**Kick-off: locking pliers for general workshop use**

Our hardware retailers want locking pliers to sell to home mechanics, fitters and welders. These users need a hand tool that clamps a workpiece and stays clamped after the hand lets go. It should then close to the same setting on the next piece.

**Work**
- It grips flat, square and hexagonal steel, including class 8.8 bolts, from thin sheet up to 40 mm.
- A squeeze of no more than 200 N on the handles must lock a grip of 3,000 N, measured at the middle of the gripping faces.
- The hand that closes the tool must also lock it and free it. Freeing a 3,000 N grip may take no more than 100 N from the fingers.
- Users will overtighten it. A grip of 10,000 N must leave no permanent bend, on any work up to 40 mm.

**Size and mass**
- No longer than 280 mm with the jaws shut, so that it fits a toolbox tray.
- No thicker than 20 mm anywhere, so that it reaches into narrow gaps and lies flat in the tray.
- No heavier than 800 g.

**Environment and upkeep**
- It will live in damp toolboxes and vans, and be handled with oily or wet hands.
- The user will do nothing beyond an occasional drop of oil. Nothing may need to be taken apart, and no piece may work loose in use.

**Business**
- We plan for 200,000 a year.
- This is a low-priced tool, so cost matters more than finish or extra functions. Tooling can be spread over the volume.
- Processes and suppliers are open.

Please come back with a layout, the load path worked through at 10,000 N, and a plain statement of any target that you can't meet.

# The design

## Why plain pliers can't do it

Within 280 mm, a jaw pivot 67 mm behind the tips leaves the middle of the hand about 170 mm behind the pivot. The middle of the teeth is 48 mm ahead of it. So 200 N gives 200 × 170 / 48 = 710 N, against the 3,000 N wanted. A ratchet would hold that force but not raise it.

A toggle does both. Its force ratio climbs as its links come into line, and once past the line it holds itself. I use a four-bar linkage:

- A: moving jaw to fixed handle
- B: moving jaw to moving handle
- C: moving handle to toggle link
- D: the link's tail, against a stop in the fixed handle

A–B is 39 mm, B–C 34 mm and C–D 88 mm. Locked, C rests 0.9 mm past the line B–D, which is 2.1° of toggle.

## Setting it for 0 to 40 mm

A toggle only clamps hard over its last few degrees, so the setting must be fine.

| Option | Result |
|---|---|
| Row of pivot holes, 5 mm apart | Five steps cover 40 mm, about 8 mm each at the tips, and work between steps is left loose or can't be locked |
| Screw that moves D along the handle | Any setting, and it stays for the next piece |

I take the screw, on the axis of the fixed handle and with its knob at the rear end. Near shut, one turn moves the tips about 3.3 mm. An opening of 40 mm at the tips needs 24.6 mm of screw travel, or 13.6 turns. The travel provided is 20 turns, which opens the tips to about 58 mm.

The thread is 7/16-14 UNC, for which taps and rolling dies are standard. Its lead angle is 3.3°, well under the 8.5° friction angle at a coefficient of 0.15, so it can't back off under load.

## Letting go with the same hand

Pulling the handles apart frees a toggle, but a closed hand can't pull outward. I put a small lever between the handles, pivoted in the moving one. Pressing its paddle raises its nose under a projection on the link.

- The paddle ends 78 mm behind the pivot, and the nose first touches about 15 mm ahead of it. That gives 5 to 1 for breaking the lock.
- Contact then rolls to the tip, 22.5 mm ahead. There the ratio is lower and the lift greater.
- In 18° the tip rises 7.2 mm, less 1 mm of clearance, at 44.5 mm from C. That opens the toggle about 8°, against 2.1° to dead centre.

The nose is also the closing stop: the link lands on it and presses it onto the handle's floor. An extension spring then pulls the jaw open and keeps the link on the screw.

## Where 10,000 N goes

The grip acts 48.2 mm from A, and the line B–D passes 34.1 mm from A. Jaws shut is the worst case for the toggle and the pivots.

| Place | Load | Stress |
|---|---|---|
| Toggle, B and C | 10 × 48.2 / 34.1 = 14.1 kN | 129 MPa shear in the rivets |
| Pivot A | 19.8 kN, the vector sum of grip and toggle | 19,800 / (2 × 54.8 mm²) = 181 MPa shear |
| Screw's 8.5 mm tip | 12.9 kN along the axis | 12,900 / 56.75 mm² = 227 MPa |
| Cheeks at A | 19.8 kN | 19,800 / (2 × 2.5 × 8.35) = 474 MPa bearing |
| Front rivet of fixed jaw | about 20 kN if the rivets carry all | 261 MPa shear |

## A hollow frame

A solid forged handle with the same grip section, 16.6 × 20.4 mm, would weigh about 430 g over 195 mm. That is more than half the mass allowance, and it would still need hollowing for the link and spring. A channel pressed from 2.5 mm sheet houses both.

Its cheeks hold the jaws. Behind them the lips turn in to leave a 5.4 mm slot. The 5 mm link passes through, but collars 7 mm wide keep its tail inside. At the rear the sheet closes into a barrel whose bore is the tapping size.

The fixed jaw's tang is 7.2 mm thick and the moving jaw 7.0 mm. The cheeks can therefore be riveted tight on the one and leave 0.1 mm a side for the other.

## Jaws for flats and hexagons

Shut, the faces slope at 17° and 5° and meet at the tips, so thin sheet is held. They become parallel on work about 14 mm thick. Coarse teeth, 2.85 mm apart, do most of the gripping, with three fine grooves near the tip. At 44 HRC the teeth are harder than a class 8.8 bolt.

## Materials and processes

At 200,000 a year, dies pay for every piece.

| Piece | Material | Process, and what it asks |
|---|---|---|
| Fixed handle | 16MnCr5 sheet | Press, pierce, close, weld the seam, tap, case-harden; one thickness throughout |
| Both jaws | 42CrMo4 | Drop-forge, drill, broach, harden, grind the flats; 5° draft from the middle plane, teeth straight across |
| Moving handle | C45 sheet, 2.5 mm | Press, pierce, harden; open walls and gentle curves |
| Toggle link | C45 plate, 5 mm | Blank, coin the collars, pierce, harden; each collar's metal comes from a pit inside it |
| Release lever | DC01 sheet, 2 mm | Press and case-harden; the soft sheet takes the tight fold |
| Adjusting screw | 23MnB4 | Cold-head, roll the thread and knurl, harden |
| Spring | 0.8 mm spring wire | Coil and hook |
| Tang rivets (2), pivot rivets (3) | 23MnB4 | Cold-head |
| Small rivet | C10C | Cold-head |

All but the spring are nickel-plated. There are 14 pieces and no catalogue parts. Rivets replace screws, because nothing may work loose. The two in the tang are squeezed until they fill their 7 mm holes. The three large pivots keep an 8.35 mm shank in 8.5 mm holes, and all four pivots 0.15 mm of play.

## Building it

1. Push the fixed jaw up between the cheeks until its crown seats, and hold it there while its two rivets are squeezed.
2. Rivet the moving jaw at A.
3. Thread the spring through the jaw's eye and stretch it onto the handle's hook.
4. Feed the link's tail in ahead of the lips and slide it back.
5. Rivet the release lever into the moving handle.
6. Place that handle over jaw and link, and rivet B and C.
7. Wind in the screw, oil the joints and try the lock.

## Check against the brief

| Target | Verdict |
|---|---|
| Work 0 to 40 mm | Opening met: 0 to about 58 mm at the tips. Hold to be tested at the wide end: on 40 mm the faces stand at least 22° apart, and only the teeth keep the work from sliding out; if it slides, the faces need other slopes |
| 3,000 N grip from 200 N | To be tested; estimate about 110 N |
| Freed by 100 N | To be tested; estimate about 45 N with oiled pivots |
| Same hand locks and frees | To be tested from a part-closed start, with the two forces above; missed from fully open, where the handles are wider than a hand spans |
| 10,000 N without set, to 40 mm | **Missed** at the wide end, in the fixed handle. With the jaws shut, the pivot rivets stay below yield by the sum below; they and the moving jaw's eye at A are to be tested |
| Grips class 8.8 | To be tested; jaws at 44 HRC |
| 280 mm long, shut | Met: 250 mm (275 mm when set for 40 mm) |
| 20 mm thick | Met: 18 mm at the knob, 16.6 mm over grip and rivets |
| 800 g | Met by estimate as drawn: about 700 g; to be summed again with the deeper handle |
| Damp storage | To be tested; thin nickel on bare steel may not last long in salt, and the spring has only oil. If they rust, the nickel must be thicker and the spring plated or stainless |
| Oily or wet hands | To be tested; the knob is knurled, but the handles are smooth |
| No upkeep but oil, nothing loose | **Missed** at the screw, which has no retainer and can be wound right out; it needs a stop. Pivots and fixed jaw are riveted; wear to be tested |
| Low price | Not costed; dies and pieces must be priced before release |

The miss at the wide end is in the fixed handle, where the lips begin. On work of about 40 mm I expect its inner corner to start yielding near 9,000 N. It needs a deeper section from there forward past the window of the spring's hook, where the bending is greater, worked out for 10,000 N, at the cost of mass and a bulkier grip. The fixed jaw's neck also depends on its crown seating in the handle; if it stands off, the surface yields at 10,000 N, so it must be pressed home while the tang's rivets are squeezed. Whether their play in the holes lets every forging seat is still to be checked. 
Bending with the jaws shut sets the size of the three large pivots. With the 6.85 mm shank that a 7 mm hole allows, the surface of the rivet at A would reach 9,900 N × 3.1 mm / 31.6 mm³ = 971 MPa, and those at B and C 692 MPa, against a yield of about 600 MPa, so all three would take a set. At 8.35 mm they reach 9,900 × 3.1 / 57.2 = 537 MPa and 382 MPa. The thicker pins rub about a fifth more, which the estimates for locking and freeing allow for. They also leave the moving jaw's eye at A only about 2.6 mm of metal round its hole: 19,800 / (2 × 2.6 × 7) = 544 MPa across it, and over twice that at the hole's edge, close to the yield of about 1,250 MPa at 44 HRC. That eye is the one to watch in the test; if it takes a set, its boss must grow, and the hollow above it in the fixed jaw with it.

The link's nose must stop the handles sooner, within a hand's span. The angle is to be found by trial, and the jaws will open less at each setting.

Two smaller points stay open. Freeing a 10,000 N grip will take more than 100 N, and dry pivots may need a pull on the handle as well, which a closed hand can't give. The freeing force must be worked out for dry pivots too, and the lever's ratio raised if 3,000 N then takes more than 100 N. The jaws' flats carry only 0.25 mm of grinding stock a side, so the forging must hold its thickness closely.

The model that follows has no deeper handle, sooner stop or screw retainer yet, and must not be released without them.

design.py (build123d, millimetres) builds the pieces and their assembly, and ends with product, the parts list, where each made piece names the folder of its shop programs. Its other words: bodies: what moves as one, the first standing still; joins: how the copies of a body hold; joints: a tree, each at 0 in the pose drawn; after: joints that move first; stops: copies that meet at the end of a range; loops: pins that close a linkage; couples: gears, screws, belts and cables; springs: their two ends; order: each copy with the way it comes from, and how far; show: about six seconds of the product at work; stands: false if it is held, hung or bolted down; set: formed after fitting; yearly: how many are made in a year; spec: the ratings, loads, sizes and flows of such a product; turn: leaves its place by turning.

FILE: design.py
"""Straight-jaw locking pliers, lying flat and locked on nothing. 

The flat pieces share one datum: x from the jaw tips toward the knob, y from the screw's axis, z from their middle plane.
Outlines are lists of corners (x, y, radius)."""
from math import pi, radians

from build123d import *


LENGTH = 250
MID = 9  # the middle plane lies a knob's radius above the bench

# Pivots. Locked, the link's pin rests 0.9 past the line from the handle's pin to the tail.
JAW_PIN = (67, -10.5)
HANDLE_PIN = (63.5, -49.5)
LINK_PIN = (94.5, -34.5)
LEVER_PIN = (160.5, -31)
TANG_PINS = [(50.5, 0.5), (84.5, 0.5)]
TAIL = (175, 0.9)  # centre of the link's tail, and of the grip's round back in which it seats

# Rivets: hole, head across, head high
LARGE_RIVET = (8.5, 11, 2.2)  # the pivots at the jaw and link, sized for bending
TANG_RIVET = (7, 9.2, 2.2)
SMALL_RIVET = (3, 5.4, 1.6)
PIN_PLAY = 0.15  # at the pivots; the tang's rivets go in with the same play, and swell to fill their holes

# Jaws
WEB, SIDE_PLAY = 7, 0.1
TANG = WEB + 2 * SIDE_PLAY  # the cheeks are riveted tight on the fixed jaw, which spaces them for the moving one
DRAFT, PAD_DRAFT, RECESS_DRAFT = 5, 10, 45
EDGE_R, PAD_EDGE_R = 0.8, 0.5
TIP = (0.5, -24)
TIP_GAP = 0.1  # closes as the toggle passes its dead centre
FIXED_FACE, MOVING_FACE = 17, 5  # slopes of the toothed faces
FACE_LENGTH = 38.5
PAD_DEPTH, PAD_R = 8.5, 7.5
PAD_TIP, PAD_HEEL = 9.5, 14  # the pads thin toward the tip
FINE_TEETH = (4.8, 1.5, 3, 0.65)  # 90 degree grooves: first, pitch, count, depth
COARSE_TEETH = (10, 2.85, 9, 1.3)
EYE, EYE_D, EYE_SINK = (68, -34.7), 3.5, 7
EYE_WEB, EYE_LAND = 4.4, 2  # thickness beside the countersinks, and between them
EYE_RECESS = [(67.5, -34.2, 0.5), (67.5, -35.8, 0.5), (78, -46, 0), (78, -28.5, 0)]  # room for the spring's hook to swing between the cheeks
PANEL, PANEL_DEPTH = [(36, -23.2, 0), (48.7, -21, 2), (47.7, -14, 0), (35, -16, 0)], 0.6
# As forged, with stock on the toothed faces; the tang, and the boss with the wide fillet at its root, lie between the cheeks
FIXED_JAW = [(0.5, -25.3, 1.5), (33.5, -15, 4), (37.5, -17.2, 3), (56, -13.7, 8), (62.6, -2.9, 7.6), (72, -2.9, 7.6), (78, -7, 4),
             (92, -7, 6), (92, 6, 4), (58, 8, 100), (38, 8, 1.2), (36, 13, 1.5), (12.5, 6, 42), (0.3, -17, 16)]
MOVING_JAW = [(0.3, -22.8, 1.5), (2, -31, 12), (20.5, -44.5, 38), (42, -45.5, 36), (69.5, -62.5, 8), (74, -36, 60),
              (74, -3.5, 6.9), (63, -3.5, 6.9), (56.5, -14.4, 8), (38, -18, 3), (34, -20, 4)]

# Handles
SHEET, RIM_R = 2.5, 0.6
HALF = TANG / 2 + SHEET  # half the width over the cheeks
TOP, LIP, GRIP_HALF = 9.2, -11.2, 8.3
FIXED_BACK = [(30, 12.5, 0), (54, 14.3, 120), (135, TOP, 300), (152, TOP, 0)]
# The jaw tang's round crown seats in the front of the handle's back, to relieve the tang's neck, and falls away behind
CROWN, SEAT_PLAY = [(33, 2, 0), (88, 2, 0), (80, 13, 0), (33, 13, 0)], 0.05
CROWN_BACK = [FIXED_BACK[0], (50, 14, 120), (90, 11.8, 0)]
CHEEK = [(37.8, 17, 0), (43, -10, 60), (54, -29.5, 15), (122, -13, 200), (152, -10.4, 0)]
# Oval sections behind the cheeks: x, top, bottom, half width
FLARE = [(152, TOP, -17, HALF), (154, TOP, -16.2, 6.35), (156, TOP, -13.8, 7.2), (158, TOP, -11.8, 8.05)]
GRIP = [(160, TOP, LIP, GRIP_HALF), (210, TOP, LIP, GRIP_HALF)]
NECK = [(212.5, 9, LIP, 8.25), (215, 8.5, -11, 8), (217.5, 7.9, -9.7, 7.6), (220, 7.4, -7.9, 7.25)]
BARREL = [(222.5, 7.3, -7.3, 7.15), (234, 7.3, -7.3, 7.15)]
LIP_EDGE = [(GRIP[0][0], -10.3, 0), (180, LIP, 0), (BARREL[1][0], LIP, 0)]
SLOT = 5.4  # between the lips
TAPPED = 26  # from the barrel's end, right through the neck
BEAD_R, BEAD_H = 2, 0.6  # the weld along the barrel's seam, which keeps the thread from spreading
HOOK_ROOT, HOOK_W, HOOK_L, HOOK_ANGLE, HOOK_R = 137.7, 3, 6.7, 55, 4  # the spring's hook, lanced from the back
MOVING_BACK = [(60, -68.5, 0), (76, -58.4, 30), (106, -46, 70), (148, -39.5, 100), (202, -55.3, 160), (242, -55.5, 0)]
MOVING_SIDE = [(52.7, -46.2, 7.8), (60.1, -60.3, 7.8), (74.5, -52.8, 3), (80, -63, 0), (228, -63, 0), (237.2, -54.3, 2),
               (236, -51.3, 3), (198, -45.5, 140), (175, -35.5, 50), (161, -26.5, 14), (148, -26.4, 40), (130, -23.4, 90), (98, -23, 35)]

# Toggle link. Its nose stops the opening and its projection the closing
LINK_T, TAIL_R, STOP_Y = 5, 5.7, -34.3
HEAD = (TAIL[0] - 1.5, -2.6)  # the lower half of the tail, which carries its collars
LINK = [(76.5, -39.8, 2.5), (95, -43.5, 12), (127, -31, 10), (139, STOP_Y, 3), (151, STOP_Y, 2), (142, -25.1, 2),
        (176, -6.7, 0), (174, 4.7, 0), (97, -24.5, 20)]
NOTCH, NOTCH_R = (127, -8.8), 7.5
# A punch sinks a pit in each face, at the eye and at the head, and its metal rises in a collar as wide over all as the jaw
COLLAR_H = (WEB - LINK_T) / 2
COLLARS = [(LINK_PIN, LARGE_RIVET[0] / 2, 5.5), (HEAD, 3.5, 4.5)]  # place, radius of the pit, radius of the collar
SEAT_FROM, SEAT_ARC = 45, 90  # degrees of the tail's edge that are coined round to fit the handle's back

# Release lever. Sections: x, back, outer radius
LEVER_T, LEVER_R = 2, 3.4
LEVER_ROWS = [(132, -39, LEVER_R), (144, -39.15, LEVER_R), (156, -39.2, LEVER_R), (168, -38.8, LEVER_R), (180, -37.4, LEVER_R),
              (192, -35.3, 3.5), (204, -33, 4.7), (216, -30.4, 6.3), (228, -27.9, 10), (240, -25.8, 17)]
# The nose is a cam under the link's projection: it breaks the lock at its heel, then rolls out to its tip to throw the toggle clear
NOSE_X, NOSE_Y, NOSE_DROP = 138, STOP_Y - 0.2, 0.8
CAM_X, CAM_R = 143, 30
LEVER_SIDE = [(NOSE_X, -45, 0), (240, -45, 0), (240, -23.8, 0), (220, -23.4, 30), (200, -27.8, 80), (175, -32, 40), (160, -26.3, 8),
              (147.5, NOSE_Y, 5), (CAM_X, NOSE_Y, CAM_R), (NOSE_X, NOSE_Y - NOSE_DROP, 1)]
PADDLE_END, PADDLE_W, PADDLE_R = 238.5, 14, 5

# Adjusting screw, 7/16-14 UNC
THREAD_D, PITCH = 11.11, 1.814
KNOB_D, KNOB_L, KNOB_R = 2 * MID, 8.5, 1.2
KNURL_TEETH, KNURL_ROWS, KNURL_DEPTH = 36, 7, 0.3
SHANK_D, SHANK_L = THREAD_D - 0.65 * PITCH, 2.5
POINT_D, POINT_L = 8.5, 3  # the plain tip
SCREW_X = TAIL[0] + TAIL_R
SCREW_L = TIP[0] + LENGTH - SCREW_X

# Extension spring, drawn stretched
WIRE, COIL_D, COILS, STRETCH = 0.8, 6.4, 36, 32
COIL_PITCH = WIRE + STRETCH / COILS  # it is wound close
LEG, RETURN_L, WIRE_BEND, LOOP_R = 20, 7, 1.6, 2.7
ANCHOR = (HOOK_ROOT + 7.9, 4.4)  # where it hangs on the handle's hook
SPRING_WAY = (Vector(ANCHOR) - Vector(EYE)).normalized()
SPRING_START = Vector(EYE) + SPRING_WAY * ((EYE_D - WIRE) / 2 - 0.5)  # its round hook lies in the countersinks
SPRING_L = (Vector(ANCHOR) - SPRING_START).length

# Travel: turns of the screw in, for a full grip on thin sheet, and out to the widest setting; degrees to the stops
TIGHTEN, TURNS, TOGGLE_OPEN, LEVER_PRESSED = 2.5, 20, 50, 18
UNLOCKED = 8  # the lever's stroke opens the toggle so far; its dead centre is at 2.1


def outline(corners):
    with BuildSketch() as sketch:
        with BuildLine():
            FilletPolyline([c[:2] for c in corners], radius=[c[2] for c in corners], close=True)
        make_face()
    face = sketch.face()
    return face if face.normal_at().Z > 0 else -face


def drafted(profile, height, angle):
    with BuildPart() as slab:
        extrude(profile, height, dir=(0, 0, 1))
        draft(slab.faces().filter_by(Axis.Z, reverse=True), Plane.XY, angle)
    return slab.part


def face_plane(upper):
    """A jaw's toothed face: x from the tip along it, y into the jaw."""
    side, slope = (1, FIXED_FACE) if upper else (-1, MOVING_FACE)
    return Plane((TIP[0], TIP[1] + side * TIP_GAP / 2), x_dir=Vector(1, 0).rotate(Axis.Z, slope), z_dir=(0, 0, side))


def jaw_forging(upper, stock=0):
    """A drafted web with a raised pad on each side; stock is left on the web's flats."""
    profile, face = outline(FIXED_JAW if upper else MOVING_JAW), face_plane(upper)
    heel, flat = FACE_LENGTH + 0.4, (TANG if upper else WEB) / 2 + stock
    land = face * outline([(-5, -8, 0), (heel, -8, 0), (heel, PAD_DEPTH, PAD_R), (-5, PAD_DEPTH, 0)])
    crown = Plane(face.origin + (0, 0, PAD_TIP / 2), z_dir=Vector(0, 0, 1) - face.x_dir * (PAD_HEEL - PAD_TIP) / 2 / FACE_LENGTH)
    with BuildPart() as pad:
        add(drafted(land, WEB + 1, PAD_DRAFT))
        split(bisect_by=crown, keep=Keep.BOTTOM)
        fillet(pad.faces().sort_by(Axis.Z)[-1].edges(), PAD_EDGE_R)
        add(drafted(profile, WEB + 1, DRAFT), mode=Mode.INTERSECT)
    with BuildPart() as jaw:
        add(drafted(profile, flat, DRAFT))
        fillet(jaw.edges().group_by(Axis.Z)[-1], EDGE_R)
        if upper:
            add(drafted(outline(CROWN), flat, DRAFT) & round_back(CROWN_BACK, -20, SHEET + SEAT_PLAY))
        else:
            for recess, floor in ((PANEL, WEB / 2 - PANEL_DEPTH), (EYE_RECESS, EYE_WEB / 2)):
                add(Pos(Z=floor) * drafted(outline(recess), WEB / 2, -RECESS_DRAFT), mode=Mode.SUBTRACT)
            with Locations((*EYE, EYE_LAND / 2)):
                Cone(EYE_D / 2, EYE_SINK / 2, flat - EYE_LAND / 2, align=(Align.CENTER, Align.CENTER, Align.MIN), mode=Mode.SUBTRACT)
        add(pad)
        mirror(about=Plane.XY)
    return jaw.part


def teeth(clear):
    """What is cut away along a jaw's face, out to a clear distance from it."""
    grooves = [(first + k * pitch, depth) for first, pitch, count, depth in (FINE_TEETH, COARSE_TEETH) for k in range(count)]
    zigzag = [point for u, depth in grooves for point in ((u - depth, 0), (u, depth), (u + depth, 0))]
    return [(-2, 0), (-2, -clear), (FACE_LENGTH, -clear), (FACE_LENGTH, 0), *zigzag[::-1]]


def toothed_jaw(upper, pins):
    with BuildPart() as jaw:
        add(jaw_forging(upper))
        with BuildSketch(face_plane(upper)):
            Polygon(*teeth(6), align=None)
        extrude(amount=PAD_HEEL, both=True, mode=Mode.SUBTRACT)
        with Locations(*pins):
            Hole((TANG_RIVET if upper else LARGE_RIVET)[0] / 2)
    return jaw.part


def make_fixed_jaw():
    return toothed_jaw(True, TANG_PINS)


def make_moving_jaw():
    with BuildPart() as jaw:
        add(toothed_jaw(False, [JAW_PIN, HANDLE_PIN]))
        with Locations(EYE):
            Hole(EYE_D / 2)
    return jaw.part


def oval(x, top, bottom, half, wall):
    with BuildSketch(Plane.YZ.offset(x)) as section:
        with Locations(((top + bottom) / 2, 0)):
            SlotOverall(top - bottom - 2 * wall, 2 * (half - wall))
    return section.sketch.face()


def round_back(back, depth, wall):
    """A round-backed bar that reaches from a back line toward +y (or -y), less a wall."""
    start, way = Vector(back[0][:2]), Vector(back[1][:2]) - Vector(back[0][:2])
    with BuildPart() as bar:
        with BuildLine() as path:
            FilletPolyline([c[:2] for c in back], radius=[c[2] for c in back[1:-1]])
        with BuildSketch(Plane(start, x_dir=way.rotate(Axis.Z, 90), z_dir=way)):
            with Locations((depth / 2, 0)):
                SlotOverall(abs(depth) - 2 * wall, 2 * (HALF - wall))
        sweep(path=path.wire())
    return bar.part


def trim(corners, half=2 * HALF, edge=0):
    """A pressing's outline seen from the side, and the roll-over of its edge."""
    with BuildPart() as slab:
        extrude(outline(corners), half, both=True)
        if edge:
            fillet(slab.faces().filter_by(Axis.Z).edges(), edge)
    return slab.part


def fixed_body(wall, bottom=None):
    """The fixed handle as a solid or, less its wall, the room inside it. Given a bottom, the lips and barrel are still open."""
    with BuildPart() as body:
        add(round_back(FIXED_BACK, -55, wall))
        for rows in ([*FLARE, GRIP[0]], GRIP, [GRIP[1], *NECK, BARREL[0]], BARREL):
            loft([oval(x, top, bottom or low, half, wall) for x, top, low, half in rows])
    return body.part


def spring_hook():
    """The hook, and the window that it is lanced from."""
    bend_r = HOOK_R + SHEET / 2
    with BuildPart() as hook:
        with BuildSketch():
            with BuildLine():
                bend = CenterArc((HOOK_ROOT, TOP - SHEET - HOOK_R), bend_r, 90, -HOOK_ANGLE)
                PolarLine(bend @ 1, HOOK_L, -HOOK_ANGLE)
            trace(line_width=SHEET)
        extrude(amount=HOOK_W / 2, both=True)
    drop = TOP - hook.vertices().sort_by(Axis.X)[-1].Y
    with BuildPart() as window:
        with Locations((HOOK_ROOT, TOP)):
            Box(HOOK_L + radians(HOOK_ANGLE) * bend_r, 2 * drop, HOOK_W, align=(Align.MIN, Align.CENTER, Align.CENTER))
    return hook.part, window.part


def fixed_channel(rim, bottom=None):
    """The pierced and lanced pressing; rim is its edge behind the cheeks."""
    hook, window = spring_hook()
    above = CHEEK[0][1]
    cheeks = trim([*CHEEK, (GRIP[0][0], 0, 0), (GRIP[0][0], above, 0)], HALF, RIM_R)
    rear = trim([(CHEEK[-1][0], above, 0), CHEEK[-1], *rim, (BARREL[1][0], above, 0)])
    with BuildPart() as channel:
        add(fixed_body(0, bottom))
        add(fixed_body(SHEET, bottom), mode=Mode.SUBTRACT)
        add(cheeks + rear, mode=Mode.INTERSECT)
        add(window, mode=Mode.SUBTRACT)
        add(hook)
        with Locations(*TANG_PINS):
            Hole(TANG_RIVET[0] / 2)
        with Locations(JAW_PIN):
            Hole(LARGE_RIVET[0] / 2)
    return channel.part


def make_fixed_handle():
    end = BARREL[1][0]
    slot = [(FLARE[0][0], SLOT / 2), (NECK[1][0], SLOT / 2), (NECK[3][0], 1)]
    bead_y = BARREL[1][2] - BEAD_H + BEAD_R
    with BuildPart() as handle:
        add(fixed_channel(LIP_EDGE))
        with BuildSketch(Plane.XZ):
            Polygon(*[(x, -z) for x, z in slot], *slot[::-1], align=None)
        extrude(amount=-LIP, mode=Mode.SUBTRACT)
        with BuildSketch():
            with Locations((end, bead_y)):
                SlotOverall(end - NECK[3][0], 2 * BEAD_R, align=(Align.MAX, Align.CENTER))
            split(bisect_by=Plane.XZ.offset(-bead_y))
        revolve(axis=Axis((0, bead_y, 0), (1, 0, 0)))
        with Locations(Plane.YZ.offset(end)):
            Hole(THREAD_D / 2, TAPPED)
    return handle.part


def moving_body(wall):
    return round_back(MOVING_BACK, 45, wall)


def make_moving_handle():
    with BuildPart() as handle:
        add(moving_body(0))
        add(moving_body(SHEET), mode=Mode.SUBTRACT)
        add(trim(MOVING_SIDE, HALF, RIM_R), mode=Mode.INTERSECT)
        with Locations(HANDLE_PIN, LINK_PIN):
            Hole(LARGE_RIVET[0] / 2)
        with Locations(LEVER_PIN):
            Hole(SMALL_RIVET[0] / 2)
    return handle.part


def link_profile():
    with BuildSketch() as profile:
        add(outline(LINK))
        SlotArc(Edge.make_line(HEAD, TAIL), 2 * TAIL_R)
        with Locations(NOTCH):
            Circle(NOTCH_R, mode=Mode.SUBTRACT)
    return profile.face()


def link_coining():
    """What the dies raise on the link's upper face, and what they sink into it."""
    with BuildPart() as raised:
        with BuildSketch(Plane.XY.offset(LINK_T / 2)):
            for place, pit_r, collar_r in COLLARS:
                with Locations(place):
                    Circle(collar_r)
                    Circle(pit_r, mode=Mode.SUBTRACT)
        extrude(amount=COLLAR_H)
    with BuildPart() as sunk:
        with BuildSketch(Plane(TAIL, x_dir=Vector(1, 0).rotate(Axis.Z, SEAT_FROM), z_dir=Vector(0, -1).rotate(Axis.Z, SEAT_FROM))):
            Rectangle(TAIL_R + 2, LINK_T / 2, align=Align.MIN)
            Circle(TAIL_R, mode=Mode.SUBTRACT)
        revolve(axis=Axis(TAIL, (0, 0, 1)), revolution_arc=SEAT_ARC)
        for place, pit_r, collar_r in COLLARS:
            with BuildSketch(Plane.XY.offset(LINK_T / 2)), Locations(place):
                Circle(pit_r)
            extrude(amount=-COLLAR_H * (collar_r**2 / pit_r**2 - 1))
    return raised.part, sunk.part


def make_toggle_link():
    raised, sunk = link_coining()
    with BuildPart() as link:
        extrude(link_profile(), LINK_T / 2, dir=(0, 0, 1))
        add(sunk, mode=Mode.SUBTRACT)
        add(raised)
        mirror(about=Plane.XY)
        with Locations(LINK_PIN):
            Hole(LARGE_RIVET[0] / 2)
    return link.part


def lever_body(wall):
    with BuildPart() as body:
        loft([oval(x, back + 40, back, radius, wall) for x, back, radius in LEVER_ROWS])
    return body.part


def make_release_lever():
    with BuildPart() as lever:
        add(lever_body(0))
        add(lever_body(LEVER_T), mode=Mode.SUBTRACT)
        add(trim(LEVER_SIDE), mode=Mode.INTERSECT)
        with BuildSketch(Plane.XZ):
            RectangleRounded(PADDLE_END, PADDLE_W, PADDLE_R, align=(Align.MIN, Align.CENTER))
        extrude(amount=50, mode=Mode.INTERSECT)
        with Locations(LEVER_PIN):
            Hole(SMALL_RIVET[0] / 2)
    return lever.part


def make_adjusting_screw():
    """Along z from its tip."""
    knob, root = SCREW_L - KNOB_L, KNOB_D / 2 - KNURL_DEPTH
    step = pi * root / KNURL_TEETH
    with BuildPart() as diamond:
        with BuildSketch(Plane.YZ.offset(-0.05)):
            RegularPolygon(0.95 * step, 4)
        with BuildSketch(Plane.YZ.offset(KNURL_DEPTH)):
            RegularPolygon(0.3 * step, 4)
        loft()
    with BuildPart() as screw:
        with BuildSketch(Plane.XZ):
            add(outline([(0, 0, 0), (POINT_D / 2, 0, 0.5), (POINT_D / 2, POINT_L, 0), (THREAD_D / 2, POINT_L + 1.3, 0),
                         (THREAD_D / 2, knob - SHANK_L, 0), (SHANK_D / 2, knob - SHANK_L, 0), (SHANK_D / 2, knob, 0.6),
                         (KNOB_D / 2, knob, KNOB_R), (KNOB_D / 2, SCREW_L, KNOB_R), (0, SCREW_L, 0)]))
            with Locations((KNOB_D / 2, knob + KNOB_L / 2)):
                Rectangle(2 * KNURL_DEPTH, (KNURL_ROWS + 1) * step, mode=Mode.SUBTRACT)
        revolve(axis=Axis.Z)
        rows = [Pos(Z=knob + KNOB_L / 2 + (k - (KNURL_ROWS - 1) / 2) * step) * Rot(Z=180 * k / KNURL_TEETH) for k in range(KNURL_ROWS)]
        with Locations(*rows), PolarLocations(root, KNURL_TEETH):
            add(diamond.part)
    return screw.part


def make_spring():
    """Along z from the handle's hook to the jaw's eye."""
    r, lead, length = (COIL_D - WIRE) / 2, WIRE_BEND + 0.8, COILS * COIL_PITCH
    with BuildPart() as spring:
        with BuildLine() as path:
            coil = Helix(COIL_PITCH, length, r, center=(0, 0, SPRING_L - LEG - length))
            FilletPolyline((-r, 0, LOOP_R + 1), (-r, 0, 0), (r, 0, 0), coil @ 0 - (coil % 0) * lead, coil @ 0, radius=[LOOP_R, LOOP_R, WIRE_BEND])
            FilletPolyline(coil @ 1, coil @ 1 + (coil % 1) * lead, (r, 0, SPRING_L), (-r, 0, SPRING_L), (-r, 0, SPRING_L - RETURN_L),
                           radius=[WIRE_BEND, LOOP_R, LOOP_R])
        wire = path.wire()
        with BuildSketch(Plane(wire @ 0, z_dir=wire % 0)):
            Circle(WIRE / 2)
        sweep(path=wire)
    return spring.part


def domed_rivet(hole, head_d, head_h, play=PIN_PLAY):
    shank = (hole - play) / 2
    with BuildPart() as rivet:
        with BuildSketch(Plane.XZ):
            with BuildLine():
                Polyline((0, HALF + head_h), (0, 0), (shank, 0), (shank, HALF), (head_d / 2, HALF))
                TangentArc((0, HALF + head_h), (head_d / 2, HALF), tangent=(1, 0))
            make_face()
        revolve(axis=Axis.Z)
        mirror(about=Plane.XY)
    return rivet.part


def make_large_rivet():
    return domed_rivet(*LARGE_RIVET)


def make_tang_rivet():
    return domed_rivet(*TANG_RIVET, play=0)

def make_small_rivet():
    return domed_rivet(*SMALL_RIVET)


def at(point):
    """A point of the layout, in the middle plane."""
    return [*tuple(point)[:2], MID]


if __name__ == "__main__":
    layout = Location((0, 0, MID))
    large_rivet, tang_rivet = make_large_rivet(), make_tang_rivet()
    assembly = Compound(children=[
        layout * make_fixed_handle(),  # Fixed handle-1
        layout * make_fixed_jaw(),  # Fixed jaw-1
        layout * make_moving_jaw(),  # Moving jaw-1
        layout * make_moving_handle(),  # Moving handle-1
        layout * make_toggle_link(),  # Toggle link-1
        layout * make_release_lever(),  # Release lever-1
        Location((SCREW_X, 0, MID), (0, 90, 0)) * make_adjusting_screw(),  # Adjusting screw-1
        Location(Plane(at(ANCHOR), x_dir=(0, 0, 1), z_dir=-SPRING_WAY)) * make_spring(),  # Spring-1
        *[Location(at(pin)) * tang_rivet for pin in TANG_PINS],  # Tang rivet
        *[Location(at(pin)) * large_rivet for pin in (JAW_PIN, HANDLE_PIN, LINK_PIN)],  # Large rivet
        Location(at(LEVER_PIN)) * make_small_rivet(),  # Small rivet-1
    ])

UP, DOWN, REARWARD = [0, 0, 1], [0, 0, -1], [1, 0, 0]
GRIP_FORCE = 10000

product = {
    "name": "Straight-jaw locking pliers, 250 mm",
    "yearly": 200000,
    "pieces": {
        "Fixed handle": {"folder": "fixed_handle", "material": "case-hardening steel 16MnCr5", "finish": "nickel steel",
                         "threads": [{"male": False, "d": THREAD_D, "pitch": PITCH, "from": [BARREL[0][0], 0, 0], "to": [BARREL[1][0], 0, 0]}]},
        "Fixed jaw": {"folder": "fixed_jaw", "material": "alloy steel 42CrMo4", "finish": "nickel steel"},
        "Moving jaw": {"folder": "moving_jaw", "material": "alloy steel 42CrMo4", "finish": "nickel steel"},
        "Moving handle": {"folder": "moving_handle", "material": "steel C45", "finish": "nickel steel"},
        "Toggle link": {"folder": "toggle_link", "material": "steel C45", "finish": "nickel steel"},
        "Release lever": {"folder": "release_lever", "material": "steel DC01", "finish": "nickel steel"},
        "Adjusting screw": {"folder": "adjusting_screw", "material": "bolt steel 23MnB4", "finish": "nickel steel",
                            "threads": [{"male": True, "d": THREAD_D, "pitch": PITCH, "from": [0, 0, POINT_L], "to": [0, 0, SCREW_L - KNOB_L - SHANK_L]}]},
        "Spring": {"folder": "spring", "material": "spring steel", "finish": "steel"},
        "Tang rivet": {"folder": "tang_rivet", "material": "bolt steel 23MnB4", "finish": "nickel steel", "set": True},
        "Large rivet": {"folder": "large_rivet", "material": "bolt steel 23MnB4", "finish": "nickel steel", "set": True},
        "Small rivet": {"folder": "small_rivet", "material": "cold-heading steel C10C", "finish": "nickel steel", "set": True},
    },
    "bodies": {
        "frame": ["Fixed handle-1", "Fixed jaw-1", "Tang rivet-1", "Tang rivet-2", "Large rivet-1"],
        "screw": ["Adjusting screw-1"],
        "link": ["Toggle link-1"],
        "handle": ["Moving handle-1", "Large rivet-2", "Large rivet-3", "Small rivet-1"],
        "jaw": ["Moving jaw-1"],
        "lever": ["Release lever-1"],
    },
    "joins": [*[[rivet, "Fixed handle-1", "stake"] for rivet in ("Tang rivet-1", "Tang rivet-2", "Large rivet-1")],
              *[[rivet, "Moving handle-1", "stake"] for rivet in ("Large rivet-2", "Large rivet-3", "Small rivet-1")]],
    "joints": [
        # Past the widest setting the link rests in the neck, and the screw winds on alone and comes out; the range ends there
        {"name": "adjust", "type": "screw", "on": "frame", "moves": "screw", "at": at((BARREL[0][0], 0)), "axis": REARWARD,
         "pitch": PITCH, "range": [-360 * TIGHTEN, 360 * TURNS], "after": {"toggle": TOGGLE_OPEN}},
        {"name": "tail", "type": "turn-slide", "on": "frame", "moves": "link", "at": at(TAIL), "axis": REARWARD, "about": UP,
         "range": {"slide": [-PITCH * TIGHTEN, PITCH * TURNS], "turn": [-7, 20]}},
        {"name": "toggle", "type": "hinge", "on": "link", "moves": "handle", "at": at(LINK_PIN), "axis": DOWN, "range": [0, TOGGLE_OPEN]},
        {"name": "jaw", "type": "hinge", "on": "frame", "moves": "jaw", "at": at(JAW_PIN), "axis": UP},
        {"name": "release", "type": "hinge", "on": "handle", "moves": "lever", "at": at(LEVER_PIN), "axis": DOWN,
         "range": [0, LEVER_PRESSED], "after": {"toggle": UNLOCKED}},
    ],
    "stops": [{"joint": "toggle", "at": 0, "between": ["Toggle link-1", "Release lever-1"]},
              {"joint": "toggle", "at": TOGGLE_OPEN, "between": ["Toggle link-1", "Moving handle-1"]},
              {"joint": "release", "at": 0, "between": ["Release lever-1", "Moving handle-1"]},
              {"joint": "release", "at": LEVER_PRESSED, "between": ["Release lever-1", "Moving handle-1"]},
              {"joint": "tail.slide", "at": PITCH * TURNS, "between": ["Toggle link-1", "Fixed handle-1"]}],
    "loops": [{"between": ["handle", "jaw"], "at": at(HANDLE_PIN), "axis": UP}],
    "couples": [{"follows": "tail.slide", "drive": "adjust", "ratio": PITCH / 360, "between": ["Toggle link-1", "Adjusting screw-1"]}],
    "springs": [{"copy": "Spring-1", "from": ["jaw", at(SPRING_START)], "to": ["frame", at(ANCHOR)]}],
    "order": [
        {"put": ["Fixed handle-1"]},
        {"put": ["Fixed jaw-1"], "from": [0, -1, 0], "travel": 45},
        {"put": ["Tang rivet-1", "Tang rivet-2"], "from": UP, "travel": 25},
        {"put": ["Moving jaw-1"], "from": [0, -1, 0], "travel": 40},
        {"put": ["Large rivet-1"], "from": UP, "travel": 25},
        {"put": ["Spring-1"], "from": list(Vector(1, 0).rotate(Axis.Z, -HOOK_ANGLE)), "travel": 35},
        {"put": ["Toggle link-1"], "turn": {"at": at(TAIL), "axis": UP, "angle": 25}, "path": [[-16.5, 0, 0], [-4.5, -2, 0], [-3.5, -4.5, 0], [0, -30, 0]]},
        {"group": "grip", "steps": [{"put": ["Moving handle-1"]}, {"put": ["Release lever-1"], "from": [0, 1, 0], "travel": 30},
                                    {"put": ["Small rivet-1"], "from": UP, "travel": 25}]},
        {"put": ["@grip"], "from": [0, -1, 0], "travel": 40},
        {"put": ["Large rivet-2", "Large rivet-3"], "from": UP, "travel": 25},
        {"put": ["Adjusting screw-1"], "from": REARWARD, "travel": 55},
    ],
    "show": [
        {"move": {"release": LEVER_PRESSED, "toggle": UNLOCKED}, "seconds": 0.7},  # the lever breaks the lock
        {"move": {"toggle": TOGGLE_OPEN}, "seconds": 0.8},  # the spring throws the jaw open
        {"move": {"toggle": 10}, "seconds": 0.7},
        {"move": {"release": 0, "toggle": 0}, "seconds": 0.4},  # over centre, which resets the lever
        {"move": {"adjust": 360 * 15, "toggle": 0}, "seconds": 1.8},  # set for work of 44 mm
        {"move": {"adjust": 0, "toggle": 0}, "seconds": 1.6},
    ],
    "stands": False,
    "spec": {"size": [LENGTH, None, None], "grams": 700,
             "loads": [*[{"on": jaw, "newtons": GRIP_FORCE, "way": list(face_plane(upper).y_dir), "at": at(face_plane(upper).from_local_coords((FACE_LENGTH / 2, 0)))}
                         for jaw, upper in (("Fixed jaw-1", True), ("Moving jaw-1", False))],
                       {"joint": "toggle", "newtons": 400}, {"joint": "release", "newtons": 100}]},
}
